A consumer brand wants a beginner's folding camera quadcopter, to be made under contract and sold as a boxed toy. Its users are older children and adults who have never flown. They carry it in a bag, open it by hand, film with a phone and hit things often. It has to survive clumsy opening and hard landings, and its rotors must stow without being taken off. The camera's angle is set by hand before take-off.

Buyers will want spare batteries, so the battery comes out without tools and charges from an ordinary phone lead. The handset is supplied separately and works at 2.4 GHz; the phone connects by WiFi. Clip-on rotor guards will be drawn later to suit the craft, which must offer places for them. It flies indoors, or outdoors in calm, dry weather.

This is a cheap product, and cost weighs on every decision. No wiring may show outside.

| Target or limit | Value |
|---|---|
| Yearly volume | 300,000 |
| Folded, rotors stowed | at most 135 × 100 × 65 mm |
| Flying mass with battery | at most 130 g |
| Hover with camera on | 9 min, drawing 17 W at 3.7 V |
| Camera aim | level to at least 40° down |
| Hand push on the end of an open arm, or on the camera | 16 N |
| Upward push on one landing support | 8 N |
| Blocked rotor | all motors off within 0.5 s |
| Control range in the open | 60 m |
| Charging | 5 V, micro-USB B |
| Conditions | dry, 0 to 40 °C |
| Toy safety | EN 71-1, EN IEC 62115, ASTM F963 |

The designer's answer:

## What 9 minutes asks of the rotors

Hovering at 17 W for 9 minutes takes 2.55 Wh. An 850 mAh cell at 3.7 V holds 3.15 Wh, so the flight uses 81 % of it. The cell weighs 17 g, and I set the flying mass at 100 g.

Each rotor then lifts 0.25 N. A 118 mm rotor needs an ideal 0.75 W for that. The ideal power rises as the diameter falls, so a 55 mm propeller straight on the motor would need 0.75 × 118/55 = 1.6 W and would roughly halve the flight. Large, slow rotors win, and they need a reduction.

## Folding large rotors into a small box

The rotor centres stand 174 mm apart in front, 178 mm behind and 141 mm fore and aft. Neighbouring rotor circles clear each other by 22 mm.

Each arm is 74.5 mm from pivot to rotor and folds 111° to lie beside the body. The pivots are only 71 mm apart lengthwise, so the arms on one side must pass each other. Side by side at one level they would add a 24.6 mm pod on each side, making the craft about 140 mm wide against the limit of 100. I put the front arms 23 mm above the rear ones instead. The price is a fixed order: the rear arms fold first.

One-piece propellers would reach 59 mm from each folded rotor's axis and make the craft about 195 mm long. Each blade therefore swings 90° either way on a 2.4 mm pin and lies back along its arm. The hinge also lets a blade yield when it strikes something.

Folded, the craft measures about 121 × 90 × 57 mm, with the stowed blades as its widest point.

## A motor that lies down

The motor is a bought coreless brushed one, 8 × 16 mm. Standing upright with its 5 mm shaft and two 1 mm walls, it would need a pod 23 mm deep, against 15.3 mm with the motor lying in the arm. Raising both arm levels by that 7.7 mm to keep ground clearance would use up the 65 mm height.

So the motor lies along the arm. Its 11-tooth acetal pinion drives a 60-tooth PA6 crown gear of module 0.3, a ratio of 5.45.

- **Needed:** at an assumed rotor efficiency of 42 %, 0.75/0.42 = 1.8 W. At 5,700 rpm that is 3.0 mN m.
- **Given:** 0.65 mN m × 5.45 × 0.85 = 3.0 mN m at rated current, and 5.1 mN m at peak.

Thrust goes roughly with torque, so full thrust is at most 1.7 times the weight. I expect about 1.5, to be tested.

The 1.5 mm steel shaft runs in two oiled bronze bushes, 5.6 mm apart between centres. Six crush ribs hold each bush, so the plastic tube around it is hardly stretched. Six 3 mm holes above the motor and two slots in the arm's cover pass cooling air.

## Pivots that carry wires and take a careless hand

Each arm root turns on a post below and in a ring above. Its upper journal is hollow, so the motor leads run through the pivot and only twist as the arm folds.

A tapered acetal leaf spring drops into one of two notches in the root. It should hold about 100 mN m, which is 100/74.5 = 1.3 N at the rotor. A blocked rotor gives about 20 mN m. One spring shape serves all four arms.

A 16 N push at the rotor puts 16 × 74.5 = 1,190 N mm on the stop.

- **Front:** the root's flank bears on the top shell's slot, backed by a rib 8 to 13 mm from the pivot.
- **Rear:** the hip is too short for that. A shoulder on the root meets a buttress about 10 mm from the pivot, with about 119 N.

## Three shells and a camera carrier

A frame carries the deck and the front pivots. The top shell closes it above, and the belly cover below holds the rear pivots, the battery tunnel and the camera. Spigots align the shells, because each arm's two bearings lie in different pieces.

The camera head turns on two trunnions between the belly cover and a small hood. A foam pad squeezed by a third brakes it with about 10 mN m. The head stops when level and at 45° down.

Front legs are moulded onto the front arm covers. The rear stands on two short feet on the belly. The pods are set back to 21.8 mm diameter on their outer side, and their covers carry hooks, both for the guards.

## Battery, boards and leads

The cell, charger and micro-USB socket share one welded case that slides in from the tail and latches. The socket is covered while the pack is in the craft, so it charges only outside. A key rib stops the pack at the door if it is upside down.

Peak draw is 7.5 A. The cell is rated 15C, or 12.75 A, but the battery plug may carry only 10 A. A 12 A fuse would protect the cell and let the plug run 2 A over its limit, so the fuse must become a 10 A one, which the peak loads to 7.5/10 = 75 %; the model still has the 12 A fuse. It has to be tested that it rides out 0.2 s with all four rotors blocked, up to 4 × 7 = 28 A, because a fuse blown inside the welded case scraps the pack.

The flight board carries the controller, sensors, radio and motor switches. A separate camera board handles WiFi and has its own 4 V supply, so motor sag does not reset the picture. Each radio has a 31 mm quarter-wave wire. A blocked motor draws about 7 A; the controller cuts all four after 0.2 s above 4 A. The power key resets the controller, which stops the motors whatever the firmware does.

## Processes for 300,000 a year

The structural pieces are injection moulded in ABS, with shell walls of 0.92 to 0.95 mm to save mass. Openings are placed so that mould cores pass through the arm slots and windows. Blades are PP, which bends in a crash. The nose lens and light window are PC. Shafts are headed from wire, then hardened and ground; bushes are sintered; pads are die cut.

Left and right arms are mirror images and need separate moulds. The arm covers are symmetrical, so one front and one rear shape are enough.

## Building and mending it

1. Each arm is built complete: bushes, motor, shaft, hub, cover, blades.
2. The camera board, camera head, hood, rear springs and rear arms go into the belly cover, and the frame closes over them.
3. The flight board, front springs, front arms and nose lights go in from above, then the top shell.
4. The battery slides in last.

There are 34 tapping screws of one diameter in two lengths. Three of them and two hooks hold an arm cover, so a motor can be reached without opening the body, though its leads still end at the flight board.

## Check against the brief

- **Folded size:** met, about 121 × 90 × 57 mm.
- **Mass:** 100 g by design. A piece-by-piece estimate gives about 115 g. Both meet 130 g; to be weighed.
- **Hover for 9 min at 17 W:** missed at the estimated mass; to be tested. It holds at 100 g. At 115 g the power rises to about 17 × 1.15^1.5 = 21 W and, on the same 81 % of the cell, the time falls to about 7 min, a miss. The motors would then also run about 15 % above their rated torque. So 115 − 100 = 15 g must come out of the pieces before release, and as the shells are already thin, where to take it without weakening the arms' stops has to be worked out. If it can't be found, I must ask the buyer whether 7 min at 21 W will do, and test that the motors stand the extra torque and that full thrust, then at most 1.7/1.15 = 1.5 times the weight, still leaves a beginner enough control.
- **Camera aim:** met, 0 to 45°.
- **16 N on an arm:** to be tested. The rear stop is the weak spot, with an estimated 31 MPa in ABS.
- **16 N on the camera:** to be tested. At the level stop it puts 16 × 12/10.4 = 18 N on the hood's front lip. At the 45° stop it puts more, 16 × 12/6.9 = 28 N, on two fins at the back of the head.
- **8 N landing:** to be tested. On a front leg it gives 8 × 78.5 = 630 N mm at the pivot.
- **Blocked rotor:** set to 0.2 s; to be tested.
- **Range of 60 m:** to be tested.
- **Charging:** met, micro-USB B at 5 V.
- **No wiring outside:** not yet met. The motor leads run inside the arms and pivots, but behind the level camera head the flat cable crosses an open gap of about 1.6 mm and can be seen from below. A lip on the belly cover has to hide it.
- **Dry use, 0 to 40 °C:** the vents are open and nothing is sealed, which dry use allows; temperature to be tested.
- **Toy safety:** to be tested.
- **Volume:** the processes suit 300,000 a year.
- **Cost:** not costed.

Two tight spots remain. The folded front leg passes the frame's hip with about 0.4 mm to spare, and it has to be worked out whether the pivot's play and the moulding tolerances use that up. The gears overlap less at rest, when the rotor drops by its end play.

Three changes due before release are not yet in the model: it still has the pieces estimated at about 115 g and the 12 A fuse, and it lacks the lip that hides the flat cable.

design.py (build123d, millimetres) builds the pieces and their assembly, and ends with product, the parts list, where each made piece names the folder of its shop programs. Its other words: bodies: what moves as one, the first standing still; joins: how the copies of a body hold; joints: a tree, each at 0 in the pose drawn; after: joints that move first; holds_by: the pair that keeps a setting, or hand, or load; stops: copies that meet at the end of a range; couples: gears, screws, belts and cables; followers: pushed along until they touch; cables: drawn only; order: each copy with the way it comes from, and how far; show: about six seconds of the product at work; comes_out: pulls right out; bends: pressed aside as the other moves; limbs: a latch, tab or flap that bends as part of its piece; yearly: how many are made in a year; spec: the ratings, loads, sizes and flows of such a product; drives: what moves each axis; tools: tool points with their payload; balances: it walks, flies, swims or balances. Part 1 of 3:

FILE: design.py
"""Folding camera toy quadcopter. The nose points to -y, so the craft's left side is +x."""
import functools
import math

from build123d import *


# Moulding
WALL, PLATE, RIB = 0.92, 1, 1.1  # the shells' wall is just over the least that ABS fills; flat covers are thicker
DRAFT = 1.0
LEAN = 0.6  # draft of ribs, bores and the frame's walls
PRESS, KNURL_PRESS, BUSH_PRESS = 0.04, 0.1, 0.08  # interference: on motor and pegs, under a knurl's crests, on the crush ribs round a bush
PLAY, SLIP, SNUG = 0.2, 0.1, 0.05  # clearance of what moves, of what is only put in, and of what locates
LEAD_IN = 0.3

# Tapping screws, 1.4 mm
SCREW_D, SCREW_LONG, SCREW_SHORT = 1.4, 5, 4
PILOT_D, CLEAR_D, WELL_D, BOSS_D, TOWER_D = 1.1, 1.6, 3.4, 3.4, 5.4
PILOT_DEPTH = 4.6

# Axes
ARM_LENGTH = 74.5  # pivot to rotor
FOLD = 111  # the pods then lie beside the body
PIVOT = {"front": (21.5, -27.8, 47), "rear": (22.4, 43.6, 24)}  # z is the arm's top face
SPREAD = {"front": -28.5, "rear": 27}  # the open arm, from the beam
FOLD_WAY = {"front": 1, "rear": -1}
ROTOR_POSE = {"front": 64, "rear": -43}
BLADE_FOLD = 90
CAMERA_TILT = 45

# Arms: x from the pivot, z from the top face
ARM_WIDTH, ARM_HEIGHT = 12, 12.5
ARM_RIM = PLATE - ARM_HEIGHT
ROOT_WIDTH, ROOT_TOP, ROOT_BOTTOM, ROOT_END = 10, -2, -8.7, 5.2
UNDER_RAMP = {"front": (15.5, 19.7), "rear": (19.5, 26.5)}
TOP_STEP = {"front": (19.5, 2), "rear": (21, -1)}  # its place, and its skew to each side
STEP_RUN = 2
JOURNAL_D, JOURNAL_BORE, JOURNAL_HEIGHT, EYE_D = 6, 3.6, {"front": 2.2, "rear": 3.6}, 6
PIVOT_PLAY, POST_HEIGHT, LEAD_GAP, ROOT_RIB_END = 0.15, 3.2, 2.4, 24
STOP_ANGLE, STOP_RADII, STOP_END = 39, (7, 10.6), 14  # the shoulder that stops an open rear arm; its face points at the pivot
LEAD_D, LEAD_GRIP, LEAD_SLOT = 0.8, (39, 2.9, -6.2), 0.6  # each motor lead is pushed into a slot narrower than its jacket
VENT_D, VENT_PITCH, VENT_MIDDLE = 3, 5.2, 55.4
POD_D, POD_TOP, CAP_D, CAP_TOP, STEM_WELL_D = 24.6, 0.6, 18, 2.8, 6.2
GUARD_SEAT_D, GUARD_SEAT_Z, GUARD_SECTOR, GUARD_RIB_ANGLE = 21.8, -6.5, 75, 32
POD_LEDGE_Z, POD_SHOULDER_D = -0.2, 21.4  # the ledge on the pod's wall, and the shoulder that stands on it
LUG_X, LUG_Y, LUG_D, LUG_FOOT_D, LUG_TOP = 62.2, 7.2, 3.2, 4.8, -3
ROOT_SCREW_X, COVER_SCREW_Z, LUG_WELL_D = 31, -11.25, 2.9
CLIP_Y, CLIP_WIDTH, CLIP_WINDOW = 3.6, 2.8, 3  # the cover hooks into two windows of the pod
CLIP_BAR, CLIP_PLAY, CLIP_SWING = 1, 0.15, 3
LEG_OFFSET, LEG_TOP_D, LEG_TIP_D = 4, 12.6, 6.8
HOOK_AT, HOOK_SIZE = (-5, 9), (3.5, 1.4, 1.8)

# Drive: 8 x 16 motor, spur pinion, crown gear
MOTOR_D, MOTOR_LENGTH, MOTOR_SHAFT_D, MOTOR_SHAFT_LENGTH = 8, 16, 0.8, 5
MOTOR_FACE, MOTOR_Z = 62.3, -6.3
MOTOR_PAD, MOTOR_PAD_X = (4, 4, 1.5), 55.5  # rubber, squeezed by a fifth
MODULE, PRESSURE_ANGLE, PINION_TEETH, CROWN_TEETH, SHIFT, BACKLASH = 0.3, 20, 11, 60, 0.3, 0.1
RATIO = CROWN_TEETH / PINION_TEETH
PINION_TIP_D, PINION_ROOT_D, PINION_LENGTH, PINION_GAP = 4.1, 2.65, 3.2, 1.5
CROWN_RADII, CROWN_TIPS, CROWN_ROOT = (8.9, 9.4, 9.9), (1.48, 1.43, 1.5), 2.2  # tips and root: below the motor's axis
CROWN_INNER, _, CROWN_OUTER = CROWN_RADII
CROWN_HUB_D, CROWN_HUB_Z, CROWN_HOLE_D, CROWN_HOLE_CIRCLE = 4.2, (-10.5, -7.42), 3.8, 11.2  # as in flight: thrust holds the hub against the lower bush
SHAFT_D, SHAFT_TOP, SHAFT_HEAD_D, SHAFT_HEAD = 1.5, 4.1, 2.8, 0.5
SHAFT_END_D, JOURNAL_Z = 1.4, (-7.6, 0.4)  # the knurl for the propeller hub passes through the bushes
GEAR_SEAT_D = 1.7  # the gear passes over the ground journal
BUSH_D, BUSH_BORE, BUSH_LENGTH, BUSH_Z = 4, 1.53, 2, (-7.4, -1.8)
TUBE_D, CRUSH_RIBS, CRUSH_RIB = 6.8, 6, 0.25

# Propellers: z from the arm's top face
HUB_LENGTH, HUB_WIDTH, STEM_D, BLADE_PIN_X, BLADE_PIN_D = 19.6, 7.2, 4.6, 6.2, 2.4
STEM_Z, HUB_PLATE_Z, HUB_CAP_Z = 0.3, (4.4, 5.5), (7.8, 9.8)
HUB_SCREW_Z, CAP_POCKET, CAP_RIB = 8.7, 0.7, 0.9
EYE_RADIUS, NECK_HALF, TONGUE_END = 3.2, 3.4, 6.6
EYE_FLAT = 2.7  # a flat on the eye's back keeps the gate's vestige off the hub's block
BLADE_LENGTH, BLADE_TIP_RADIUS = 53, 2.2
AEROFOIL = [(0.02, 0.42), (0.1, 0.82), (0.3, 1), (0.55, 1), (0.85, 0.85), (1, 0.4)]  # share of the chord from the nose, share of the thickness
# From the pin: leading edge (y, z), trailing edge (y, z), camber, thickness
BLADE_ROWS = [(2, 2.6, 6.7, -2.6, 6.6, 0.1, 1.2), (4, 2.9, 6.8, -2.9, 6.4, 0.1, 1.3), (11.5, 6.1, 7.4, -8, 2.1, 0.9, 1.1), (54, 3.5, 6.8, -3.3, 5, 0.3, 0.9)]

# Detent springs: x from the pivot
NOSE_D, NOSE_WEDGE, NOSE_RAMP, NOSE_ANGLE = 1.2, 40, (1.8, 1.4), 167  # at this angle the nose moves straight away from the pivot
NOTCH_X, NOTCH_ANGLE, PRELOAD = 4.65, 75, 0.8  # NOTCH_X: the middle of the seated nose
LEAF_X, LEAF_THICK, LEAF_Y, LEAF_HEIGHT, LEAF_Z = 5.75, (1, 2.2), (2.9, -14.5), 6, -5.35  # thickness and y: at the tip, at the root
LEAF_FOOT, LEAF_PEG_X, LEAF_PEGS, LEAF_PEG_D = (4.4, 2.4), 8.25, (-17.7, -23.7), 2.6

# Body
BELLY_Z, DECK_Z, RIM_Z = 9, 29, 38.1
SEAM_Z = PIVOT["rear"][2] + ROOT_TOP + PLAY
HIP_FLOOR_Z = PIVOT["rear"][2] + ROOT_BOTTOM - PLAY
FRAME_WALL, BELLY_BEVEL = 0.95, 2.2
FRAME_FRONT, BELLY_FRONT, TAIL_Y = -34.7, -40.7, 56.5
FLANK = [(17.3, -15), (17.7, 24), (18.7, 38), (18.3, 51.5), (13.8, TAIL_Y)]
NOSE_HALF_WIDTH = 16.7
NOSE = [(0, -57.4), (8.5, -57), (15.6, -56), (26.9, -46.3)]
SHOULDER = [(30.1, -14.8), (27.2, -11.6), (19.8, -6.2), (16.9, 2)]
CHIN = [(27.9, -36), (28, -24), (24, -17), (16, -15)]
HIP = [(15, 30.2), (30, 31.6), (27.4, 45.5), (20.6, 54.6), (15, 54.6)]
TAIL_DRAFT, HIP_RADIUS = 8, 2
# Roof: y, crest height, crest half width, foot of the crest's bevel (x, z), height at ROOF_EDGE
ROOF_EDGE, CROWN_DROP, ROOF_BLEND = 33, 0.9, 0.9
ROOF_ROWS = [
    (-60, 43.8, 16.6, 18.8, 42.4, 39.4), (-48, 48.5, 16.5, 19.0, 46.7, 43.1), (-35, 52.2, 16.3, 19.2, 49.6, 46.2),
    (-21, 54.3, 16.1, 19.5, 50.9, 47.8), (-7, 55.0, 15.8, 19.6, 50.6, 47.5), (8, 54.8, 15.1, 19.6, 49.0, 45.5),
    (24, 53.4, 14.3, 19.6, 46.0, 42.0), (41, 49.8, 13.7, 19.6, 41.6, 37.5), (59, 42.9, 13.2, 19.6, 35.8, 32.0)]
CREST_Z = max(row[1] for row in ROOF_ROWS)
BROW_Z, LENS_TOP, LENS_END_Y, LENS_WALL, LENS_GAP = 43.2, 43.9, -47, 1.1, 0.15
LAMP_AT, LAMP_D, LAMP_LEAD, LAMP_TUBE_D = (20.5, -43.6, 41), 3, 0.5, 5.2  # 3 mm leaded LED, at the front of its flange
LAMP_POCKET, LENS_RIB, LENS_RIB_PITCH, LENS_RIBS = 4.3, (1, 0.3), 2.4, 13
BUTTON_Y, BUTTON_D, BUTTON_GAP, NICK_X, NICK_END = -8.4, 8.8, 0.7, 2, -1.4
PLUNGER_D, PLUNGER_Z, TAB_Z, TAB_WIDTH, TAB_ROOT, BUTTON_PEG = 2, 47.2, 51, 3, -21.4, (3.2, -23.2)
WINDOW_Y, WINDOW_SIZE, WINDOW_RADIUS = 13, (4.8, 21.6), 1.6
WINDOW_FLANGE_Z, WINDOW_PEG_X, PEG_D, PEG_TAPER, STAKE_RIM, STAKE_HEIGHT = 50, 4.8, 1.4, 0.8, 0.6, 0.6
CHIN_SCREW, TAIL_SCREW = (25.4, -37.7), (7.5, 47)
BELLY_SCREWS, HOOD_SCREW, TOWER_Z = [(13.4, -30.8), (14.9, 49.7)], (13.2, -37.5), 19.2
SPIGOT_D, SPIGOT_LENGTH, CHIN_LUG_Y = 3.2, 1.2, (-44, -41)  # they locate the three shells on each other
REAR_STOP_Y = (49.2, 51.4)  # a rib behind the buttress that stops an open rear arm
BUTTRESS_CORE_AT, BUTTRESS_CORE_D = (24, 52.4), 1.8
LEAD_WINDOW, LEAD_WINDOW_SIZE = (13.8, 38), (5.6, 9)  # the rear motors' plugs come up through the deck here
DECK_WINDOWS = [(0, 19, -32, -3), (0, 29, -27, -19.5), (0, 29, -13, -3), (0, 17, 2, 43), (0, 8, 38, 53), (13.4, 4.4, 0, 21), (-13.4, 4.4, 0, 21)]  # x, width, from y, to y
FOOT_X, FOOT_Y, FOOT_THICK = 12.8, (30, 46), 1.8
GRILLE_SLOT, GRILLE_PITCH, GRILLES = 1.8, 3.2, [(-30, -8), (4, 22), (24.5, 43)]

# Camera head: z forward from the tilt axis, y up
CAMERA_Y = -48
HEAD_WIDTH, HEAD_HEIGHT, HEAD_RADIUS, HEAD_WALL, HEAD_SEAM, HEAD_FACE = 20.6, 14, 3, 1.2, 8.8, 12
BEZEL, BEZEL_DEPTH, LENS_PAD = (14.6, 9.8), 0.9, (10, 7.8)
TRUNNION_D, KNOB_D, KNOB_X, EAR_X, EAR_RADIUS = 4, 7.5, (14, 17.6), (10.8, 13.6), 5.4
KNOB_GROOVE_D, KNOB_GROOVE = 4.8, 1.2
BARREL_D, SENSOR_SIZE, SENSOR_Z = 6.2, 8, (3.6, 6.6)
HEAD_SCREW_X, HEAD_SCREW_Z, FIN_X, FIN_WIDTH, FIN_THICK, FIN_ROOT = 7.2, 4, 4.6, 1.6, 1.4, 4
RIBBON_SLOT, RIBBON_Y = (13, 1.6), -3.8  # passes the 12.5 mm end of a 24-way flat cable
FRICTION_PAD, FRICTION_SEAT = (5, 5, 2), 0.5  # firm foam, squeezed by a third: 1.5 N, which brakes the head with about 10 mN m
HOOD = [(10.9, -58.4), (NOSE_HALF_WIDTH, -49.1), (NOSE_HALF_WIDTH, FRAME_FRONT - 0.1)]
HOOD_Z, HOOD_PAD = (29.2, 31.4), 0.8
HOOD_CEILING = HOOD_Z[1] + HOOD_PAD - RIB

# Battery module and boards
BATTERY_WIDTH, BATTERY_Y, BATTERY_Z = 23.4, (1, 59), (10.4, 25.8)
GRIP_WIDTH = 27.4
CELL = (20, 50, 8.5)  # size 852050
LATCH_WIDTH, LATCH_THICK, LATCH_ROOT, LATCH_END, BARB_Y, BARB = 12, 1.6, 42.5, 60.5, 55.1, 0.9  # about 5 N on the thumb pad free the barb
NOSE_CHAMFER, GUIDE_RAMP, RAIL_END, GUIDE_END = 0.6, 5, 54.4, 45
KEY_RIB_X, KEY_RIB = 8, (10, 1.4)  # length, height
PACK_VENT_D, PACK_VENT_PITCH, CHARGE_LAMP_AT = 1.2, 4, (2.4, -12.8)
BOARD_THICK = 0.8
CHARGE_BOARD, CHARGE_Z, USB_Y, USB_WIDTH = (21.2, 55.8), 20.4, 34, 8.6  # micro-USB B
SOCKET, PLUG, PLUG_Y, BLADE_PITCH = (7, 5.5, 3.2), (8.4, 5, 4.6), -2, 3.4
FLIGHT_BOARD, FLIGHT_AT, FLIGHT_HOLES = (31, 46), (0, 4, 41), (11.7, 20.2)
CAMERA_BOARD, CAMERA_BOARD_AT, CAMERA_BOARD_HOLES = (21, 32), (0, -20.5, 13.5), [(-7.8, 13.2), (7.8, -4)]
BOARD_HOLE_D, BOARD_CORNER = 1.7, 1.5
KEY_SIZE, KEY_CASE, KEY_HEIGHT, KEY_STEM_D, KEY_TRAVEL = 5.1, 1.4, 5, 2, 0.25  # tactile switch
BAROMETER_AT, FOAM, FOAM_POST_D = (-10, 3), (6, 6, 3), 5.4
# Sockets and solder holes on the boards, from their middles
MOTOR_PLUG_AT, MOTOR_PLUG_PITCH, MOTOR_PLUG_HEIGHT = (13.6, 14.6), 1.25, 5.7  # Molex PicoBlade, two ways
SUPPLY_PADS = [(-2, -5.6), (2, -5.6)]
LAMP_PLUG_AT, CAMERA_PLUG_AT, RADIO_PAD = (6.9, -19.2), (0, -19.2), (1.5, 21.4)
RIBBON_AT, CAMERA_PADS, WIFI_PAD = (0, -10.6), [(-1 + 2.2 * k, 14.2) for k in range(4)], (-9, 6.5)
CELL_PADS, THERMISTOR_PADS = [(-5.6, -26.2), (5.6, -26.2)], [(-9.2, 5.6), (-9.2, 7.6)]
ANTENNA_LENGTH = 31


def polar(radius, angle, origin=(0, 0)):
    return origin[0] + radius * math.cos(math.radians(angle)), origin[1] + radius * math.sin(math.radians(angle))


def slope(height, angle=DRAFT):
    return abs(height) * math.tan(math.radians(angle))


def both_sides(half):
    """A whole outline from its +x half."""
    return [*half, *((-x, y) for x, y in reversed(half) if x)]


def mirrored(*points):
    return [(side * x, y) for x, y in points for side in (1, -1)]


def pair(solid):
    return [solid, solid.mirror(Plane.YZ)]


def figure(points, inset=0.0):
    """A polygon, drawn in by inset."""
    if sum(a[0] * b[1] - a[1] * b[0] for a, b in zip(points, [*points[1:], points[0]])) < 0:
        points = points[::-1]
    with BuildSketch() as sketch:
        Polygon(*points, align=None)
        if inset:
            offset(amount=-inset, kind=Kind.INTERSECTION)
    return sketch.sketch


def span(x0, x1, y0, y1):
    return figure([(x0, y0), (x1, y0), (x1, y1), (x0, y1)])


def discs(d, *centres):
    with BuildSketch() as sketch:
        with Locations(*(centres or [(0, 0)])):
            Circle(d / 2)
    return sketch.sketch


def oblongs(size, radius, *centres):
    with BuildSketch() as sketch:
        with Locations(*(centres or [(0, 0)])):
            RectangleRounded(*size, radius) if radius else Rectangle(*size)
    return sketch.sketch


def drafted(sketch, z0, z1, angle=DRAFT):
    """The sketch extruded from z0, where it has its size, to z1, narrowing by the draft angle."""
    up, solids = Vector(0, 0, math.copysign(1, z1 - z0)), []
    for face in sketch.faces():
        solid = Solid.extrude(face.moved(Pos(0, 0, z0)), (0, 0, z1 - z0))
        if angle:
            walls = [f for f in solid.faces() if abs(f.normal_at().Z) < 0.5]
            solid = solid.draft(walls, Plane((0, 0, z0), z_dir=up), angle)
        solids.append(solid)
    return solids[0] if len(solids) == 1 else Part(solids)


def across(points, plane, start, end):
    """A side profile on that plane, extruded from start to end along the plane's normal."""
    with BuildPart() as bar:
        with BuildSketch(plane.offset(start)):
            add(figure(points))
        extrude(amount=end - start)
    return bar.part


def turned(profile):
    """The points (r, z) revolved about z."""
    with BuildPart() as body:
        with BuildSketch(Plane.XZ):
            add(figure(profile))
        revolve(axis=Axis.Z)
    return body.part


def stub(d, start, end, lead_in=LEAD_IN):
    """A drafted spigot along z from start, with a lead-in at its end."""
    knee = end - math.copysign(lead_in, end - start)
    neck = d / 2 - slope(knee - start, LEAN)
    return turned([(0, start), (d / 2, start), (neck, knee), (neck - lead_in, end), (0, end)])


def rod(d, start, end):
    way = Vector(end) - Vector(start)
    return Solid.make_cylinder(d / 2, way.length, Plane(start, z_dir=way))


def pegs(d, places, start, end, staked):
    """Pegs through a piece from start to end: moulded with tapered tips, which are melted down to heads of the same volume."""
    head, way = d + 2 * STAKE_RIM, math.copysign(1, end - start)
    tip = 3 * STAKE_HEIGHT * (head / d) ** 2 / (1 + PEG_TAPER + PEG_TAPER ** 2)
    taper = math.degrees(math.atan((1 - PEG_TAPER) * d / 2 / tip))
    top = drafted(discs(head, *places), end, end + way * STAKE_HEIGHT, 0) if staked else drafted(discs(d, *places), end, end + way * tip, taper)
    return [drafted(discs(d, *places), start, end, 0), top]


def pad(size):
    with BuildPart() as part:
        with BuildSketch():
            RectangleRounded(*size[:2], size[0] / 6)
        extrude(amount=size[2])
    return part.part


def tower(centre, out=4):
    """The plan of a screw tower that runs into the side wall."""
    return oblongs((TOWER_D + out, TOWER_D), TOWER_D / 2 - PLAY, (centre[0] + out / 2, centre[1]))


# ---------------------------------------------------------------- arms

def arm_plan(end, inset=0.0, start=None):
    """Root and beam from above; the root ends round about the pivot unless it is cut off at start."""
    x1, x2 = UNDER_RAMP[end]
    root, beam = ROOT_WIDTH / 2 - inset, ARM_WIDTH / 2 - inset
    side = [(start or 0, root), (x1, root), (x2, beam), (MOTOR_FACE + 0.1 if inset else ARM_LENGTH, beam)]
    with BuildSketch() as plan:
        add(figure([*side, *((x, -y) for x, y in reversed(side))]))
        if start is None:
            Circle(root)
    return plan.sketch


def above_step(end, drop=0.0):
    """All that lies over the low root and its slanted step."""
    x, skew = TOP_STEP[end]
    x += drop / 2
    with BuildPart() as cut:
        for y in (-ARM_WIDTH, ARM_WIDTH):
            top = x + skew * y / (ARM_WIDTH / 2)
            with BuildSketch(Plane.XZ.offset(-y)):
                add(figure([(-10, ROOT_TOP - drop), (top - STEP_RUN, ROOT_TOP - drop), (top + STEP_RUN, -ROOT_TOP - drop), (-10, -ROOT_TOP - drop)]))
        loft(ruled=True)
    return cut.part


def arm_edge(end):
    """The arm's lower edge, on which the cover lies, from the root to the pod."""
    x1, x2 = UNDER_RAMP[end]
    return [(x1, ROOT_BOTTOM + PLATE), (x2, ARM_RIM)]


def below_arm(end, reach=20):
    edge = [(-reach, ROOT_BOTTOM), (ROOT_END, ROOT_BOTTOM), (ROOT_END + 0.1, ROOT_BOTTOM + PLATE), *arm_edge(end), (ARM_LENGTH + reach + POD_D, ARM_RIM)]
    return across([*edge, (edge[-1][0], -80), (-reach, -80)], Plane.XZ, -2 * reach, 2 * reach)


def pod_plan(d, seat_d, sector):
    """The pod's circle, set back on its outer side where the guard clips on."""
    with BuildSketch() as plan:
        Circle(d / 2)
        add(figure([(0, 0), *(polar(POD_D, a) for a in (-sector, 0, sector))]), mode=Mode.SUBTRACT)
        Circle(seat_d / 2)
    return plan.sketch.moved(Pos(ARM_LENGTH, 0))


@functools.cache
def arm_room(end):
    """The hollow of beam and pod, open below."""
    rotor = (ARM_LENGTH, 0)
    with BuildPart() as room:
        add(drafted(arm_plan(end, WALL, ROOT_END - 0.6), ARM_RIM, -WALL))
        add(above_step(end, WALL), mode=Mode.SUBTRACT)
        add(drafted(discs(POD_D - 2 * WALL, rotor), ARM_RIM, GUARD_SEAT_Z - WALL))
        add(drafted(pod_plan(POD_D - 2 * WALL - 0.3, GUARD_SEAT_D - 2 * WALL, GUARD_SECTOR + 6), GUARD_SEAT_Z - WALL, POD_LEDGE_Z - WALL))
        add(drafted(discs(POD_SHOULDER_D - 2 * WALL, rotor), POD_LEDGE_Z - WALL, POD_TOP - WALL - 0.1, 10))
        add(drafted(discs(CAP_D - 2 * WALL - 0.4, rotor), POD_TOP - WALL - 0.1, CAP_TOP - WALL, 10))
    return room.part


def motor_ribs():
    """Where the cradle ribs stand: clear of the vent holes."""
    return VENT_MIDDLE - 1.5 * VENT_PITCH, VENT_MIDDLE + VENT_PITCH / 2


def slot_from_below(x, width, top, length=3):
    """A notch across a rib, open below."""
    flare = slope(top - ARM_RIM, 2)
    return across([(-width / 2, top), (width / 2, top), (width / 2 + flare, ARM_RIM), (-width / 2 - flare, ARM_RIM)], Plane.YZ, x - length / 2, x + length / 2)


LUGS = [(LUG_X, LUG_Y), (LUG_X, -LUG_Y)]


def lug_notches():
    """Room for two of the cover's three sunk screw seats"""
    return drafted(discs(LUG_FOOT_D + SLIP, *LUGS), ARM_RIM, COVER_SCREW_Z + WALL, 0)


def clip_plan(play=0.0):
    """Two strips that run out through the pod's far side"""
    return oblongs((POD_D, CLIP_WIDTH + play), 0, *((ARM_LENGTH + CROWN_INNER + POD_D / 2, side * CLIP_Y) for side in (1, -1)))


def clip_windows():
    return drafted(clip_plan(PLAY), ARM_RIM + CLIP_BAR, ARM_RIM + CLIP_BAR + CLIP_WINDOW, 0)


def notch_plan():
    """A detent notch on +x: a V with a flat floor, whose two flanks carry the nose"""
    half = math.radians(NOTCH_ANGLE / 2)
    apex = NOTCH_X - NOSE_D / 2 / math.sin(half)
    side = [(x, (x - apex) * math.tan(half)) for x in (NOTCH_X - NOSE_D / 2 - SLIP, LEAF_X)]
    return figure([*side, *((x, -y) for x, y in reversed(side))])


def crush_ribs(start, end):
    """A bush slips into its seat and flattens these ribs, so the tube itself is hardly stretched"""
    crest, back, knee = (BUSH_D - BUSH_PRESS) / 2, BUSH_D / 2 + PLAY, end - math.copysign(LEAD_IN, end - start)
    with BuildPart() as ribs:
        with BuildSketch(Plane.XY.offset(start)):
            with PolarLocations(crest, CRUSH_RIBS):
                Rectangle(1, CRUSH_RIB)
        extrude(amount=end - start)
        add(turned([(crest, start), (back, start), (back, end), (BUSH_D / 2 + SLIP, end), (crest, knee)]), mode=Mode.INTERSECT)
    return ribs.part.moved(Pos(ARM_LENGTH, 0))


@functools.cache
def arm(end):
    """An arm of the craft's left side, with root, motor cradle and gear pod."""
    rotor, (grip_x, grip_y, grip_z) = (ARM_LENGTH, 0), LEAD_GRIP
    back = MOTOR_FACE - MOTOR_LENGTH - 0.1
    tube_end = BUSH_Z[0] + PLAY
    with BuildPart() as cradle:
        add([drafted(oblongs((RIB, ARM_WIDTH), 0, (x, 0)), -WALL, MOTOR_Z, LEAN) for x in motor_ribs()])
        add(rod(MOTOR_D - PRESS, (back - 2, 0, MOTOR_Z), (MOTOR_FACE, 0, MOTOR_Z)), mode=Mode.SUBTRACT)
        add(drafted(span(back - RIB, back, -1.5, 1.5), -WALL, MOTOR_Z + 1.5, LEAN))
        add(drafted(oblongs((RIB, ARM_WIDTH), 0, (grip_x, 0)), -WALL, grip_z - LEAD_D, LEAN))
        add(drafted(oblongs((2 * RIB, LEAD_SLOT), 0, (grip_x, grip_y), (grip_x, -grip_y)), grip_z - LEAD_D, grip_z + LEAD_D / 2, 0), mode=Mode.SUBTRACT)
        add([drafted(span(ROOT_END - 1, ROOT_RIB_END, side * LEAD_GAP / 2, side * LEAD_GAP), -WALL, ROOT_BOTTOM + PLATE, LEAN) for side in (1, -1)])
    with BuildPart() as part:
        # Beam with its stepped root
        add(drafted(arm_plan(end), ARM_RIM, 0))
        add(above_step(end), mode=Mode.SUBTRACT)
        add(stub(JOURNAL_D, ROOT_TOP, ROOT_TOP + JOURNAL_HEIGHT[end]))
        if end == "rear":  # stop shoulder
            face = [polar(radius, STOP_ANGLE) for radius in STOP_RADII]
            add(drafted(figure([*face, (STOP_END, face[0][1])]), ROOT_BOTTOM + PLATE, ROOT_TOP))
        # Pod: skirt, guard seat with two ribs, bevelled shoulder, cap
        add(drafted(discs(POD_D, rotor), ARM_RIM, GUARD_SEAT_Z))
        add(drafted(pod_plan(POD_D - 2 * slope(GUARD_SEAT_Z - ARM_RIM), GUARD_SEAT_D, GUARD_SECTOR), GUARD_SEAT_Z, POD_LEDGE_Z))
        seat, cap = POD_SHOULDER_D / 2, CAP_D / 2
        with Locations(rotor):
            add(turned([(0, -1), (seat, -1), (seat, 0), (seat - 0.5, POD_TOP), (cap, POD_TOP), (cap - 0.3, CAP_TOP - 0.5), (cap - 0.8, CAP_TOP), (0, CAP_TOP)]))
            with PolarLocations(seat + 0.2, 2, -GUARD_RIB_ANGLE, 4 * GUARD_RIB_ANGLE):
                add(drafted(oblongs((1.6, 2.2), 0), GUARD_SEAT_Z, -1.5))
        add(drafted(discs(LUG_FOOT_D, *LUGS), ARM_RIM, ARM_RIM + 3.5))
        add(drafted(discs(LUG_D, *LUGS), ARM_RIM, LUG_TOP))
        add([below_arm(end), arm_room(end), lug_notches(), clip_windows()], mode=Mode.SUBTRACT)
        # Cradle, lead grip, root ribs, screw boss and bearing tube
        add(cradle.part & arm_room(end))
        add(drafted(discs(BOSS_D, (ROOT_SCREW_X, 0)), -WALL, COVER_SCREW_Z + WALL, LEAN))
        well = STEM_WELL_D / 2
        with Locations(rotor):
            add(turned([(0, CAP_TOP - WALL), (well + WALL + 0.1, CAP_TOP - WALL), (well + WALL, -0.6), (TUBE_D / 2, -1.4), (TUBE_D / 2 - 0.1, tube_end), (0, tube_end)]))
            seat, land = (BUSH_D + SLIP) / 2, SHAFT_D
            add(turned([(0, CAP_TOP), (well, CAP_TOP), (well - 0.1, 0), (seat + 0.2, 0), (seat, -0.2), (seat, BUSH_Z[1]), (land, BUSH_Z[1]), (land, BUSH_Z[0] + BUSH_LENGTH),
                        (seat, BUSH_Z[0] + BUSH_LENGTH), (seat, tube_end + 0.2), (seat + 0.2, tube_end), (0, tube_end)]), mode=Mode.SUBTRACT)
        add([crush_ribs(BUSH_Z[1], -SLIP), crush_ribs(BUSH_Z[0] + BUSH_LENGTH, tube_end + SLIP)])
        add(slot_from_below(MOTOR_FACE + 1.2, PINION_TIP_D + 0.8, MOTOR_Z + PINION_TIP_D / 2 + 0.5), mode=Mode.SUBTRACT)
        # Pivot: eye, hollow journal, way for the leads, two detent notches
        add(drafted(discs(EYE_D), ROOT_BOTTOM, ROOT_TOP - WALL - 0.1), mode=Mode.SUBTRACT)
        add(drafted(discs(JOURNAL_BORE), ROOT_BOTTOM, ROOT_TOP + JOURNAL_HEIGHT[end], LEAN), mode=Mode.SUBTRACT)
        add(slot_from_below(EYE_D / 2 + 0.6, LEAD_GAP, ROOT_TOP - WALL - 0.1), mode=Mode.SUBTRACT)
        notches = [notch_plan().moved(Rot(0, 0, NOSE_ANGLE - SPREAD[end] - FOLD_WAY[end] * turn)) for turn in (0, FOLD)]
        add([drafted(notch, ROOT_TOP, ROOT_BOTTOM, LEAN) for notch in notches], mode=Mode.SUBTRACT)
        # Screw pilots and the six cooling holes over the motor
        add(drafted(discs(PILOT_D, *LUGS), COVER_SCREW_Z, COVER_SCREW_Z + WALL + PILOT_DEPTH, 0), mode=Mode.SUBTRACT)
        add(drafted(discs(PILOT_D + SNUG, (ROOT_SCREW_X, 0)), COVER_SCREW_Z + WALL, -WALL - 1.5, LEAN), mode=Mode.SUBTRACT)
        with BuildSketch():
            with Locations((VENT_MIDDLE, 0)):
                with GridLocations(VENT_PITCH, VENT_PITCH, 3, 2):
                    Circle(VENT_D / 2)
        extrude(amount=-WALL, mode=Mode.SUBTRACT)
    return part.part


def other_hand(piece):
    with BuildPart() as part:
        add(piece)
        mirror(about=Plane.XZ, mode=Mode.REPLACE)
    return part.part


def make_front_left_arm():
    return arm("front")


def make_front_right_arm():
    return other_hand(arm("front"))


def make_rear_left_arm():
    return arm("rear")


def make_rear_right_arm():
    return other_hand(arm("rear"))


def leg(wall=0.0):
    """The eight-sided, tapered front leg, or the hollow in it."""
    top, tip = ARM_RIM if wall else -ARM_HEIGHT, -PIVOT["front"][2] + wall
    rows = [(top, LEG_TOP_D - 2 * wall), (tip + 0.8, LEG_TIP_D - 2 * wall), (tip, LEG_TIP_D - 2 * wall - 1.4)]
    with BuildPart() as part:
        for z, d in rows:
            with BuildSketch(Plane((ARM_LENGTH + LEG_OFFSET, 0, z))):
                RegularPolygon(d / 2, 8, major_radius=False, rotation=22.5)
                fillet(vertices(), d / 4)
        loft(ruled=True)
    return part.part


SPIGOT_RADIUS = POD_D / 2 - WALL - SLIP


def clip_notches(top):
    """Where the cover's plate is open under its hooks."""
    return drafted(clip_plan(SLIP) - discs(2 * SPIGOT_RADIUS, (ARM_LENGTH, 0)), -ARM_HEIGHT, top, 0)


def arm_cover(end):
    """The plate that closes an arm from below and presses its motor into the cradle by a rubber pad."""
    rotor, boss = (ARM_LENGTH, 0), (ROOT_SCREW_X, 0)
    inner, toe, tip = SPIGOT_RADIUS - WALL, ARM_RIM + CLIP_BAR + CLIP_PLAY, POD_D / 2 - 0.15
    hook = turned([(inner, ARM_RIM), (SPIGOT_RADIUS, ARM_RIM), (SPIGOT_RADIUS, toe), (tip, toe), (tip, toe + WALL), (inner + 0.5, toe + WALL), (inner, toe + WALL - 0.5)])
    top = [(0, ROOT_BOTTOM + PLATE), *arm_edge(end), (ARM_LENGTH + POD_D, ARM_RIM)]
    with BuildPart() as part:
        with BuildSketch(Plane.XY.offset(-ARM_HEIGHT)):
            add(arm_plan(end, start=ROOT_END + PLAY))
            add(discs(POD_D, rotor))
            add(discs(LUG_FOOT_D, *LUGS))
        extrude(amount=ARM_HEIGHT)
        add(across([*top, *((x - 0.5, z - PLATE) for x, z in reversed(top))], Plane.XZ, -POD_D, POD_D), mode=Mode.INTERSECT)
        # Spigot with two hooks in the pod, and two ribs in the beam
        with BuildSketch(Plane.XY.offset(ARM_RIM)):
            with Locations(rotor):
                Circle(SPIGOT_RADIUS)
                Circle(inner, mode=Mode.SUBTRACT)
                Rectangle(POD_D, POD_D, align=(Align.MAX, Align.CENTER), mode=Mode.SUBTRACT)
        extrude(amount=WALL)
        add(clip_notches(ARM_RIM), mode=Mode.SUBTRACT)
        add(hook.moved(Pos(rotor)) & drafted(clip_plan(), ARM_RIM, 0, 0))
        flank = ARM_WIDTH / 2 - WALL - SLIP
        add([drafted(span(LEAD_GRIP[0], LUG_X - LUG_FOOT_D, side * (flank - 1), side * flank), ARM_RIM, ARM_RIM + 1.5) for side in (1, -1)])
        # Sunk screw seats, and the outlets of the motor's cooling air
        add(drafted(discs(LUG_FOOT_D, boss, *LUGS), ARM_RIM, COVER_SCREW_Z + WALL, 0))
        add([drafted(discs(LUG_WELL_D, boss, *LUGS), -ARM_HEIGHT, COVER_SCREW_Z, 0), drafted(discs(CLEAR_D, boss, *LUGS), -ARM_HEIGHT, 0, 0)], mode=Mode.SUBTRACT)
        with BuildSketch(Plane.XY.offset(ARM_RIM)):
            with Locations((MOTOR_FACE - MOTOR_LENGTH - 1, 0)):
                with GridLocations(1, 4, 1, 2):
                    SlotOverall(14, 2)
        extrude(amount=-PLATE, mode=Mode.SUBTRACT)
        # Hooks for the propeller guard
        add(drafted(oblongs(HOOK_SIZE[:2], 0, *((ARM_LENGTH + HOOK_AT[0], side * HOOK_AT[1]) for side in (1, -1))), -ARM_HEIGHT, -ARM_HEIGHT - HOOK_SIZE[2], 5))
        if end == "front":
            add(leg())
            add(leg(WALL), mode=Mode.SUBTRACT)
    return part.part


def make_front_arm_cover():
    return arm_cover("front")


def make_rear_arm_cover():
    return arm_cover("rear")


def leaf_places(end):
    x, y, _ = PIVOT[end]
    return [(x - LEAF_PEG_X, y + along) for along in LEAF_PEGS]


def make_detent_spring():
    """A tapered leaf of 5.5 N/mm, drawn unbent, whose nose presses into the notches of the arm's root; turned over, it serves the other side.
    Less the pivot's play it is bent 0.7 in a notch (4 N) and 1.6 between them, a strain of 1 %. An arm breaks out at about 100 mN m,
    against 7 of its weight and 20 of a blocked rotor. The foot is tight on its pegs, and ramps on the nose let the arm in from above"""
    (width, thick), (tip, root), (run, rise) = LEAF_FOOT, LEAF_Y, NOSE_RAMP
    nose, half, top = NOTCH_X - PRELOAD, math.radians(NOSE_WEDGE / 2), LEAF_HEIGHT / 2
    apex, point = nose - NOSE_D / 2 / math.sin(half), nose - NOSE_D / 2
    flank = [(x, (x - apex) * math.tan(half)) for x in (nose - NOSE_D / 2 * math.sin(half), LEAF_X + 0.5)]
    with BuildPart() as wedge:
        with BuildSketch():
            add(figure([*flank, *((x, -y) for x, y in reversed(flank))]))
            add(discs(NOSE_D, (nose, 0)))
        extrude(amount=top, both=True)
        add([across([(point - run, z * (top - 2 * rise)), (point + run, z * top), (point - run, z * top)], Plane.XZ, -2, 2) for z in (1, -1)], mode=Mode.SUBTRACT)
    holes, r = [(-LEAF_PEG_X, y) for y in LEAF_PEGS], (LEAF_PEG_D - PRESS) / 2
    with BuildPart() as part:
        with BuildSketch():
            thin, stout = (-LEAF_X - t for t in LEAF_THICK)
            add(figure([(-LEAF_X, tip), (thin, tip), (thin, NOSE_D), (stout, root), (stout, root - 1.3), (-LEAF_X, root - 1.3)]))
        extrude(amount=top, both=True)
        add(wedge.part.moved(Rot(0, 0, NOSE_ANGLE)) & drafted(span(-LEAF_PEG_X, 0, root, tip), -top, top, 0))
        with BuildSketch():
            add([span(-LEAF_PEG_X - width / 2, -LEAF_PEG_X + width / 2, LEAF_PEGS[1], root), discs(width, holes[1])])
        extrude(amount=thick / 2, both=True)
        mouth = [(0, thick / 2), (r + PLAY, thick / 2), (r, thick / 2 - PLAY)]
        with Locations(*holes):
            add(turned([*mouth, *((x, -z) for x, z in reversed(mouth))]), mode=Mode.SUBTRACT)
    return part.part


def make_motor_pad():
    return pad(MOTOR_PAD)


# ---------------------------------------------------------------- drive and propellers

BASE_RADIUS = MODULE * PINION_TEETH / 2 * math.cos(math.radians(PRESSURE_ANGLE))


def half_tooth(radius):
    """Half the angle that a pinion tooth fills at that radius, in radians."""
    involute = lambda a: math.tan(a) - a
    pressure = math.radians(PRESSURE_ANGLE)
    at_pitch = (math.pi / 2 + 2 * SHIFT * math.tan(pressure)) / PINION_TEETH
    return at_pitch + involute(pressure) - involute(math.acos(min(1, BASE_RADIUS / radius)))


def make_pinion():
    """Involute spur pinion, 5 % tight on the motor's plain shaft, as acetal bears on so small a bore"""
    radii = [BASE_RADIUS + (PINION_TIP_D / 2 - BASE_RADIUS) * k / 2 for k in range(3)]
    flank = lambda side: [polar(r, side * math.degrees(half_tooth(r))) for r in radii]
    with BuildSketch() as tooth:
        with BuildLine():
            Polyline(flank(1)[0], (0, 0), flank(-1)[0])
            ThreePointArc(*flank(-1))
            Line(flank(-1)[-1], flank(1)[-1])
            ThreePointArc(*flank(1))
        make_face()
    with BuildPart() as part:
        with BuildSketch():
            Circle(PINION_ROOT_D / 2)
            with PolarLocations(0, PINION_TEETH):
                add(tooth.sketch)
        extrude(amount=PINION_LENGTH)
        bore = (MOTOR_SHAFT_D - PRESS) / 2
        add(turned([(0, 0), (bore + 0.2, 0), (bore, 0.3), (bore, PINION_LENGTH), (0, PINION_LENGTH)]), mode=Mode.SUBTRACT)
    return part.part


def crown_tooth():
    """At each radius the tooth is the rack that rolls with the pinion there. The contact ratio is 1.45 in flight, and 1.2 with the rotor down by its end play."""
    with BuildPart() as tooth:
        for radius, tip in zip(CROWN_RADII, CROWN_TIPS):
            rolling = radius / RATIO
            thick = 2 * math.pi * radius / CROWN_TEETH - 2 * rolling * half_tooth(rolling) - BACKLASH
            half = lambda depth: thick / 2 + (depth - rolling) * math.tan(math.acos(BASE_RADIUS / rolling))
            side = [(half(tip), MOTOR_Z - tip), (half(CROWN_ROOT), MOTOR_Z - CROWN_ROOT)]
            with BuildSketch(Plane.YZ.offset(radius)):
                add(figure(both_sides(side)))
        loft()
    return tooth.part


def make_crown_gear():
    """Crown gear with six lightening holes. The shaft's knurl cuts 0.05 a side into its bore and bears 50 mN m, against 20 at a stall"""
    top, (low, high) = MOTOR_Z - CROWN_ROOT, CROWN_HUB_Z
    rim, hub, bore = CROWN_OUTER + 0.15, CROWN_HUB_D / 2, (GEAR_SEAT_D - KNURL_PRESS) / 2
    with BuildPart() as part:
        add(turned([(bore + 0.2, low), (hub - 0.1, low), (hub, top - WALL), (rim, top - WALL), (rim, top), (hub, top), (hub - 0.1, high), (bore, high), (bore, low + 0.3)]))
        with BuildSketch(Plane.XY.offset(top)):
            with PolarLocations(CROWN_HOLE_CIRCLE / 2, 6):
                Circle(CROWN_HOLE_D / 2)
        extrude(amount=-WALL, mode=Mode.SUBTRACT)
        tooth = crown_tooth()
        with PolarLocations(0, CROWN_TEETH):
            add(tooth)
    return part.part


def shaft_profile(journal=SHAFT_D, top=SHAFT_TOP):
    low, (start, step), seat, head, end = CROWN_HUB_Z[0], JOURNAL_Z, GEAR_SEAT_D / 2, SHAFT_HEAD_D / 2, SHAFT_END_D / 2
    taper = step - (journal - SHAFT_D) / 2 * 3
    ground = [(seat, start), (journal / 2, start)] if journal < GEAR_SEAT_D else []
    return [(0, low - SHAFT_HEAD), (head - 0.2, low - SHAFT_HEAD), (head, low - SHAFT_HEAD + 0.2), (head, low), (seat, low), *ground,
            (journal / 2, taper), (end, step + 0.3), (end, SHAFT_TOP - 0.3), (end - (top - SHAFT_TOP + 0.3) / 3, top), (0, top)]


def make_rotor_shaft():
    """Headed under the gear, knurled in gear and hub, ground where it runs and to length"""
    with BuildPart() as part:
        with BuildSketch(Plane.XZ):
            add(figure(shaft_profile()))
        revolve(axis=Axis.Z)
    return part.part


def make_bush():
    """Oil-filled plain bearing"""
    with BuildPart() as part:
        with BuildSketch():
            Circle(BUSH_D / 2)
            Circle(BUSH_BORE / 2, mode=Mode.SUBTRACT)
        extrude(amount=BUSH_LENGTH)
    return part.part


def make_motor():
    """The can of an 8 x 16 coreless motor; its shaft points to +z from the face at z = 0"""
    with BuildPart() as part:
        Cylinder(MOTOR_D / 2, MOTOR_LENGTH, align=(Align.CENTER, Align.CENTER, Align.MAX))
        chamfer(edges().filter_by(GeomType.CIRCLE), 0.2)
        Hole(MOTOR_SHAFT_D / 2 + 0.02, MOTOR_LENGTH - 1)
    return part.part


def make_motor_shaft():
    with BuildPart() as part:
        with BuildSketch(Plane.XY.offset(MOTOR_SHAFT_LENGTH)):
            Circle(MOTOR_SHAFT_D / 2)
        extrude(amount=-(MOTOR_SHAFT_LENGTH + MOTOR_LENGTH - 1.1))
    return part.part


def make_hub():
    """Stem, lower plate, and the block that stops the blades and takes the screw."""
    low, high = HUB_PLATE_Z
    with BuildPart() as part:
        with BuildSketch(Plane.XY.offset(low)):
            SlotOverall(HUB_LENGTH, HUB_WIDTH)
            add(discs(BLADE_PIN_D + SLIP, *mirrored((BLADE_PIN_X, 0))), mode=Mode.SUBTRACT)
        extrude(amount=high - low)
        with BuildSketch(Plane.XY.offset(high)):
            Rectangle(2 * (BLADE_PIN_X - NECK_HALF), HUB_WIDTH)
        extrude(amount=HUB_CAP_Z[0] - high)
        add(drafted(discs(STEM_D), low, STEM_Z))
        # The hub is pressed over 3 mm of knurl until its floor meets the shaft's ground end, which leaves the rotor 0.12 of end play
        neck, bore, step = (SHAFT_D + SNUG) / 2, (SHAFT_END_D - KNURL_PRESS) / 2, JOURNAL_Z[1] + SLIP
        add(turned([(0, STEM_Z), (neck + PLAY, STEM_Z), (neck, step), (bore, step + LEAD_IN), (bore, SHAFT_TOP), (PILOT_D / 4, SHAFT_TOP), (PILOT_D / 2, SHAFT_TOP + 0.6),
                    (PILOT_D / 2, HUB_CAP_Z[0]), (0, HUB_CAP_Z[0])]), mode=Mode.SUBTRACT)
    return part.part


def make_hub_cap():
    """Ribbed upper plate with the two blade pins."""
    low, high = HUB_CAP_Z
    with BuildPart() as part:
        with BuildSketch(Plane.XY.offset(low)):
            SlotOverall(HUB_LENGTH, HUB_WIDTH)
        extrude(amount=high - low)
        chamfer(edges().group_by(Axis.Z)[-1], 0.2)
        with BuildSketch(Plane.XY.offset(high)):
            SlotOverall(HUB_LENGTH - 2 * WALL, HUB_WIDTH - 2 * WALL)
            Rectangle(HUB_LENGTH, CAP_RIB, mode=Mode.SUBTRACT)
            add(oblongs((CAP_RIB, HUB_WIDTH), 0, *mirrored((BLADE_PIN_X - CAP_RIB / 2, 0))), mode=Mode.SUBTRACT)
            Circle(WELL_D / 2 + WALL, mode=Mode.SUBTRACT)
            Rectangle(WELL_D, HUB_WIDTH, mode=Mode.SUBTRACT)  # the screw's boss runs into the rim
        extrude(amount=-CAP_POCKET, mode=Mode.SUBTRACT)
        tip, r = HUB_PLATE_Z[0], BLADE_PIN_D / 2
        with Locations(*mirrored((BLADE_PIN_X, 0))):
            add(turned([(0, tip), (r - 0.3, tip), (r, tip + 0.4), (r, low), (0, low)]))
        with Locations((0, 0, high)):
            CounterBoreHole(CLEAR_D / 2, WELL_D / 2 - 0.2, high - HUB_SCREW_Z)
    return part.part


def blade_sections():
    """The rows at even steps, with the corners between them eased."""
    def straight(x):
        a, b = next(((a, b) for a, b in zip(BLADE_ROWS, BLADE_ROWS[1:]) if x <= b[0]), BLADE_ROWS[-2:])
        return [u + (v - u) * (x - a[0]) / (b[0] - a[0]) for u, v in zip(a, b)]
    first, last, count = BLADE_ROWS[0][0], BLADE_ROWS[-1][0], 21
    places = [first + (last - first) * k / (count - 1) for k in range(count)]
    return [[sum(v) / 3 for v in zip(straight(x - 1.2), straight(x), straight(x + 1.2))] for x in places]


def on_camber(row, share, lift=0.0):
    """The point of a section at that share of its chord, lifted by a share of its thickness."""
    x, y0, z0, y1, z1, camber, thick = row
    return x, y0 + (y1 - y0) * share, z0 + (z1 - z0) * share + 4 * camber * share * (1 - share) + lift * thick


@functools.cache
def make_blade_a():
    """A twisted, cambered blade for a counter-clockwise rotor, about its pin: round at the nose, thinning to a land of 0.4 to 0.5 at the trailing edge."""
    sections = []
    for row in blade_sections():
        top, under = ([on_camber(row, share, side * thick / 2) for share, thick in AEROFOIL] for side in (1, -1))
        skin = Edge.make_spline([*top[::-1], on_camber(row, 0), *under], parameters=[side * math.sqrt(share) for side, share in [*((-1, s) for s, _ in AEROFOIL[::-1]), (0, 0), *((1, s) for s, _ in AEROFOIL)]])
        sections.append(Face(Wire([skin, Edge.make_line(under[-1], top[-1])])))
    low, high = HUB_PLATE_Z[1] + 0.1, HUB_CAP_Z[0] - 0.1
    _, lead, _, trail, *_ = BLADE_ROWS[-1]
    with BuildPart() as part:
        loft(sections)
        with BuildSketch():  # square tip with round corners
            add(figure([(0, -12), (BLADE_LENGTH - 12, trail - 5), (BLADE_LENGTH, trail + 0.2), (BLADE_LENGTH, lead - 0.2), (BLADE_LENGTH - 12, lead + 4), (0, 12)]))
            fillet(vertices().group_by(Axis.X)[-1], BLADE_TIP_RADIUS)
        extrude(amount=high + 2, mode=Mode.INTERSECT)
        with BuildSketch(Plane.XY.offset(low)):  # eye, and the neck that meets the hub's block
            with BuildLine():
                corner = HUB_WIDTH / 2
                ThreePointArc((0, EYE_RADIUS), (-EYE_RADIUS, 0), (0, -EYE_RADIUS))
                Line((0, -EYE_RADIUS), (corner, -NECK_HALF))
                ThreePointArc((corner, -NECK_HALF), (TONGUE_END, 0), (corner, NECK_HALF))
                Line((corner, NECK_HALF), (0, EYE_RADIUS))
            make_face()
            add(span(-2 * EYE_RADIUS, -EYE_FLAT, -EYE_RADIUS, EYE_RADIUS), mode=Mode.SUBTRACT)
        extrude(amount=high - low)
        add(drafted(discs(BLADE_PIN_D + PLAY), 0, high, 0), mode=Mode.SUBTRACT)
    return part.part


def make_blade_b():
    return other_hand(make_blade_a())


# ---------------------------------------------------------------- body

@functools.cache
def roof(wall=0.0):
    """All that lies under the roof: arched crest, bevel and shoulder."""
    sections = []
    for y, crest, half, foot_x, foot_z, edge_z in ROOF_ROWS:
        drop, shift = wall * 1.08, wall * 0.55
        side = [(half - shift, y, crest - CROWN_DROP - drop + shift / 10), (foot_x - shift, y, foot_z - drop), (ROOF_EDGE, y, edge_z - drop), (ROOF_EDGE, y, SEAM_Z)]
        other = [(-x, y, z) for x, y, z in side]
        run = [*side, *other[::-1]]
        sections.append(Wire([*(Edge.make_line(a, b) for a, b in zip(run, run[1:])), Edge.make_three_point_arc(other[0], (0, y, crest - drop), side[0])]))
    return Solid.make_loft(sections)


def under_roof(wall=0.0):
    """The top shell's outer form, or the room in it."""
    with BuildPart() as form:
        add(drafted(figure(both_sides([*NOSE, *SHOULDER]), wall), RIM_Z, RIM_Z + 20))
        add(roof(wall), mode=Mode.INTERSECT)
        if not wall:  # the blend along the brow and the shoulders
            sides = [edge for face in faces() if abs(face.normal_at().Z) < 0.1 for edge in face.edges()]
            fillet([edge for edge in sides if abs(edge.tangent_at(0.5).Z) < 0.8 and edge.center().Z > RIM_Z + 1 and edge.center().Y < SHOULDER[0][1]], ROOF_BLEND)
        add(drafted(figure(both_sides([(FLANK[0][0], -3), *FLANK[1:]]), wall), RIM_Z, RIM_Z + 20, TAIL_DRAFT) & roof(wall))
    return form.part


def swing(end):
    """What the root of a left arm sweeps, from above; its two straight edges are the stops."""
    x, y, _ = PIVOT[end]
    way, half, reach = FOLD_WAY[end], ROOT_WIDTH / 2 - 0.03, 20
    first, last = SPREAD[end], SPREAD[end] + way * FOLD
    a, b = polar(half, first - way * 90, (x, y)), polar(half, last + way * 90, (x, y))
    with BuildSketch() as plan:
        add(figure([a, polar(reach, first, a), polar(1.5 * reach, (first + last) / 2, (x, y)), polar(reach, last, b), b]))
        add(discs(ROOT_WIDTH + 2 * PLAY, (x, y)))
    return plan.sketch


def top_shell_openings():
    """Cut from below: the slots of the front arms, the room for them under the shoulders, and the nose window."""
    x, _, z = PIVOT["front"]
    flank = FLANK[0][0] + 0.05
    slot = drafted(swing("front"), RIM_Z, z + ROOT_TOP + PLAY)
    wing = drafted(figure([(flank, -16), (x + 2.5, -14), (x + 9.5, -17), (40, -17), (40, 3), (flank, 3)]), RIM_Z, z + PLAY)
    with BuildPart() as nose:
        add(drafted(figure(both_sides([(25.4, LENS_END_Y + 1), (32, LENS_END_Y - 6), (32, -64)])), RIM_Z, BROW_Z, 3))
    return [*pair(slot), *pair(wing), nose.part]

def journal_ring(end, roof_z):
    """The upper bearing of a left arm, with a gap for the leads"""
    x, y, z = PIVOT[end]
    low = z + ROOT_TOP + PLAY
    with BuildPart() as ring:
        add(drafted(discs(JOURNAL_D + 2.6, (x, y)), roof_z, low, LEAN))
        add(drafted(discs(JOURNAL_D + PIVOT_PLAY, (x, y)), low, roof_z, LEAN), mode=Mode.SUBTRACT)
        add(drafted(discs(JOURNAL_D + PIVOT_PLAY + 2 * LEAD_IN, (x, y)), low, low + 2 * LEAD_IN, 45), mode=Mode.SUBTRACT)
        add(drafted(span(x - 6, x, y - LEAD_GAP / 2, y + LEAD_GAP / 2), low, roof_z), mode=Mode.SUBTRACT)
    return ring.part


def pivot_post(end):
    """The lower bearing of a left arm: a hollow post on a thrust ring"""
    x, y, z = PIVOT[end]
    seat, r = z + ROOT_BOTTOM, (EYE_D - PIVOT_PLAY) / 2
    top, neck = seat + POST_HEIGHT, r - slope(POST_HEIGHT - 0.4)
    return turned([(0, seat - 0.5), (ROOT_WIDTH / 2 - 0.6, seat - 0.5), (ROOT_WIDTH / 2 - 0.6, seat), (r, seat), (neck, top - 0.4), (neck - 0.4, top), (0, top)]).moved(Pos(x, y))


def post_core(end):
    x, y, z = PIVOT[end]
    return drafted(discs(EYE_D - 2.4, (x, y)), z + ROOT_BOTTOM - PLAY - WALL, z + ROOT_BOTTOM + POST_HEIGHT - WALL - 0.1)


def leaf_seat(end):
    return PIVOT[end][2] + LEAF_Z - LEAF_FOOT[1] / 2


def leaf_posts(end, floor):
    """Two ribbed posts for a left detent spring"""
    places = leaf_places(end)
    return drafted(discs(LEAF_PEG_D + 0.6, *places) + oblongs((5.2, RIB + 0.1), 0, *((x + 0.5, y) for x, y in places)), floor, leaf_seat(end), LEAN)


def leaf_pegs(end, staked):
    """The pegs on the posts of both detent springs"""
    return pegs(LEAF_PEG_D, mirrored(*leaf_places(end)), leaf_seat(end), leaf_seat(end) + LEAF_FOOT[1], staked)


def stop_plan():
    """The chin screw's boss and a rib from it to the wall, which stop the open front left arm"""
    start, face = ROOT_END + 3, 0.1 - ROOT_WIDTH / 2
    rib = span(start, start + ROOT_WIDTH / 2, face - RIB - 0.2, face).moved(Pos(PIVOT["front"][:2]) * Rot(0, 0, SPREAD["front"]))
    return discs(BOSS_D + 0.2, CHIN_SCREW) + rib


def shoulder_ribs():
    """Over the front left root: they lead a landing's load from the journal ring to the chin screw and the wall"""
    x, y, z = PIVOT["front"]
    to_screw = math.degrees(math.atan2(CHIN_SCREW[1] - y, CHIN_SCREW[0] - x))
    rib = span(JOURNAL_D / 2 + 0.6, ROOT_WIDTH + 1, -RIB / 2, RIB / 2)
    return [drafted(rib.moved(Pos(x, y) * Rot(0, 0, to_screw + 35 * k)), z + 3, z + ROOT_TOP + PLAY, LEAN) for k in range(3)]


def foam_post():
    """A tube under the roof that carries the barometer's foam"""
    x, y, z = on_board(FLIGHT_AT, BAROMETER_AT)
    end = z + FOAM[2]
    return drafted(discs(FOAM_POST_D + 0.2, (x, y)), CREST_Z, end, LEAN) - drafted(discs(FOAM_POST_D - 2 * WALL, (x, y)), end, CREST_Z, LEAN)


@functools.cache
def top_shell_room():
    return under_roof(WALL)


def top_shell(staked):
    flank, high = FLANK[0][0], RIM_Z + 20
    seats = [(mirrored((WINDOW_PEG_X, WINDOW_Y)), WINDOW_FLANGE_Z, LENS_WALL), (mirrored(BUTTON_PEG), TAB_Z, WALL)]
    with BuildPart() as room:  # what stands in the room is left out of it
        add(top_shell_room())
        wall = span(flank - RIB, flank + 0.2, -20.5, 1.5)
        inside = [drafted(wall, high - 4, RIM_Z, LEAN), journal_ring("front", high - 6), drafted(stop_plan(), high - 8, RIM_Z, LEAN),
                  drafted(discs(BOSS_D + 0.3, TAIL_SCREW), high - 6, RIM_Z - 1, LEAN), *shoulder_ribs()]
        add([piece for solid in inside for piece in pair(solid)], mode=Mode.SUBTRACT)
        add([foam_post(), *(drafted(discs(2.8, *places), high, z + thick) for places, z, thick in seats)], mode=Mode.SUBTRACT)
    with BuildPart() as part:
        add(under_roof())
        add(room.part, mode=Mode.SUBTRACT)
        add(top_shell_openings(), mode=Mode.SUBTRACT)
        # Spigots of the tail bosses, screw pilots that core the bosses up to the roof, and pegs
        add(pair(stub(BOSS_D, RIM_Z, RIM_Z - 1).moved(Pos(TAIL_SCREW))))
        add(drafted(discs(PILOT_D + SNUG, *mirrored(CHIN_SCREW, TAIL_SCREW)), RIM_Z - 1, CREST_Z, LEAN) & roof(WALL + 0.1), mode=Mode.SUBTRACT)
        for places, z, thick in seats:
            add(pegs(PEG_D, places, z + thick, z, staked))
        # Light slot, and the power button's hole with its two nicks
        with BuildSketch(Plane.XY.offset(WINDOW_FLANGE_Z)):
            add(oblongs(WINDOW_SIZE, WINDOW_RADIUS, (0, WINDOW_Y)))
            add(discs(BUTTON_D + 2 * BUTTON_GAP, (0, BUTTON_Y)))
            add(oblongs((BUTTON_GAP, NICK_END - BUTTON_Y), 0, *mirrored((NICK_X, (NICK_END + BUTTON_Y) / 2))))
        extrude(amount=8, mode=Mode.SUBTRACT)
    return part.part


def make_top_shell():
    return top_shell(staked=True)


def make_power_button():
    """A hollow cap, flush with the crest, on a flexing tab; its plunger stands over the board's key."""
    centre, (x, y), high = (0, BUTTON_Y), BUTTON_PEG, RIM_Z + 20
    with BuildPart() as part:
        add(drafted(discs(BUTTON_D + 0.1, centre), TAB_Z, high))
        add(roof(), mode=Mode.INTERSECT)
        with BuildSketch(Plane.XY.offset(TAB_Z)):
            add(span(-TAB_WIDTH / 2, TAB_WIDTH / 2, y, BUTTON_Y))
            add(oblongs((2 * (x + TAB_ROOT - y), 2 * (TAB_ROOT - y)), 1.5, (0, y)))
            add(discs(PEG_D + SLIP, *mirrored(BUTTON_PEG)), mode=Mode.SUBTRACT)
        extrude(amount=WALL)
        add(drafted(discs(BUTTON_D - 2 * WALL - 0.1, centre), TAB_Z, high) & roof(WALL), mode=Mode.SUBTRACT)
        add(drafted(discs(PLUNGER_D + 0.2, centre), CREST_Z - WALL / 2, PLUNGER_Z, LEAN))
    return part.part


def make_light_window():
    width, length = (size - 0.1 for size in WINDOW_SIZE)
    with BuildPart() as part:
        add(drafted(oblongs((width, length), WINDOW_RADIUS, (0, WINDOW_Y)), WINDOW_FLANGE_Z + LENS_WALL, RIM_Z + 20, LEAN))
        add(roof(), mode=Mode.INTERSECT)
        with BuildSketch(Plane.XY.offset(WINDOW_FLANGE_Z)):
            add(oblongs((width + 1.6, length + 1.6), WINDOW_RADIUS, (0, WINDOW_Y)))
            add(oblongs((2 * WINDOW_PEG_X + 3.6, 3.6), 1.5, (0, WINDOW_Y)))
            add(discs(PEG_D + SLIP, *mirrored((WINDOW_PEG_X, WINDOW_Y))), mode=Mode.SUBTRACT)
        extrude(amount=LENS_WALL)
        hollow = drafted(oblongs((width - 2 * LENS_WALL, length - 2 * LENS_WALL), 0.6, (0, WINDOW_Y)), WINDOW_FLANGE_Z, RIM_Z + 20, LEAN)
        add(hollow & roof(LENS_WALL), mode=Mode.SUBTRACT)
    return part.part


def nose_plan(inset):
    return figure(both_sides([*NOSE, SHOULDER[0]]), inset)
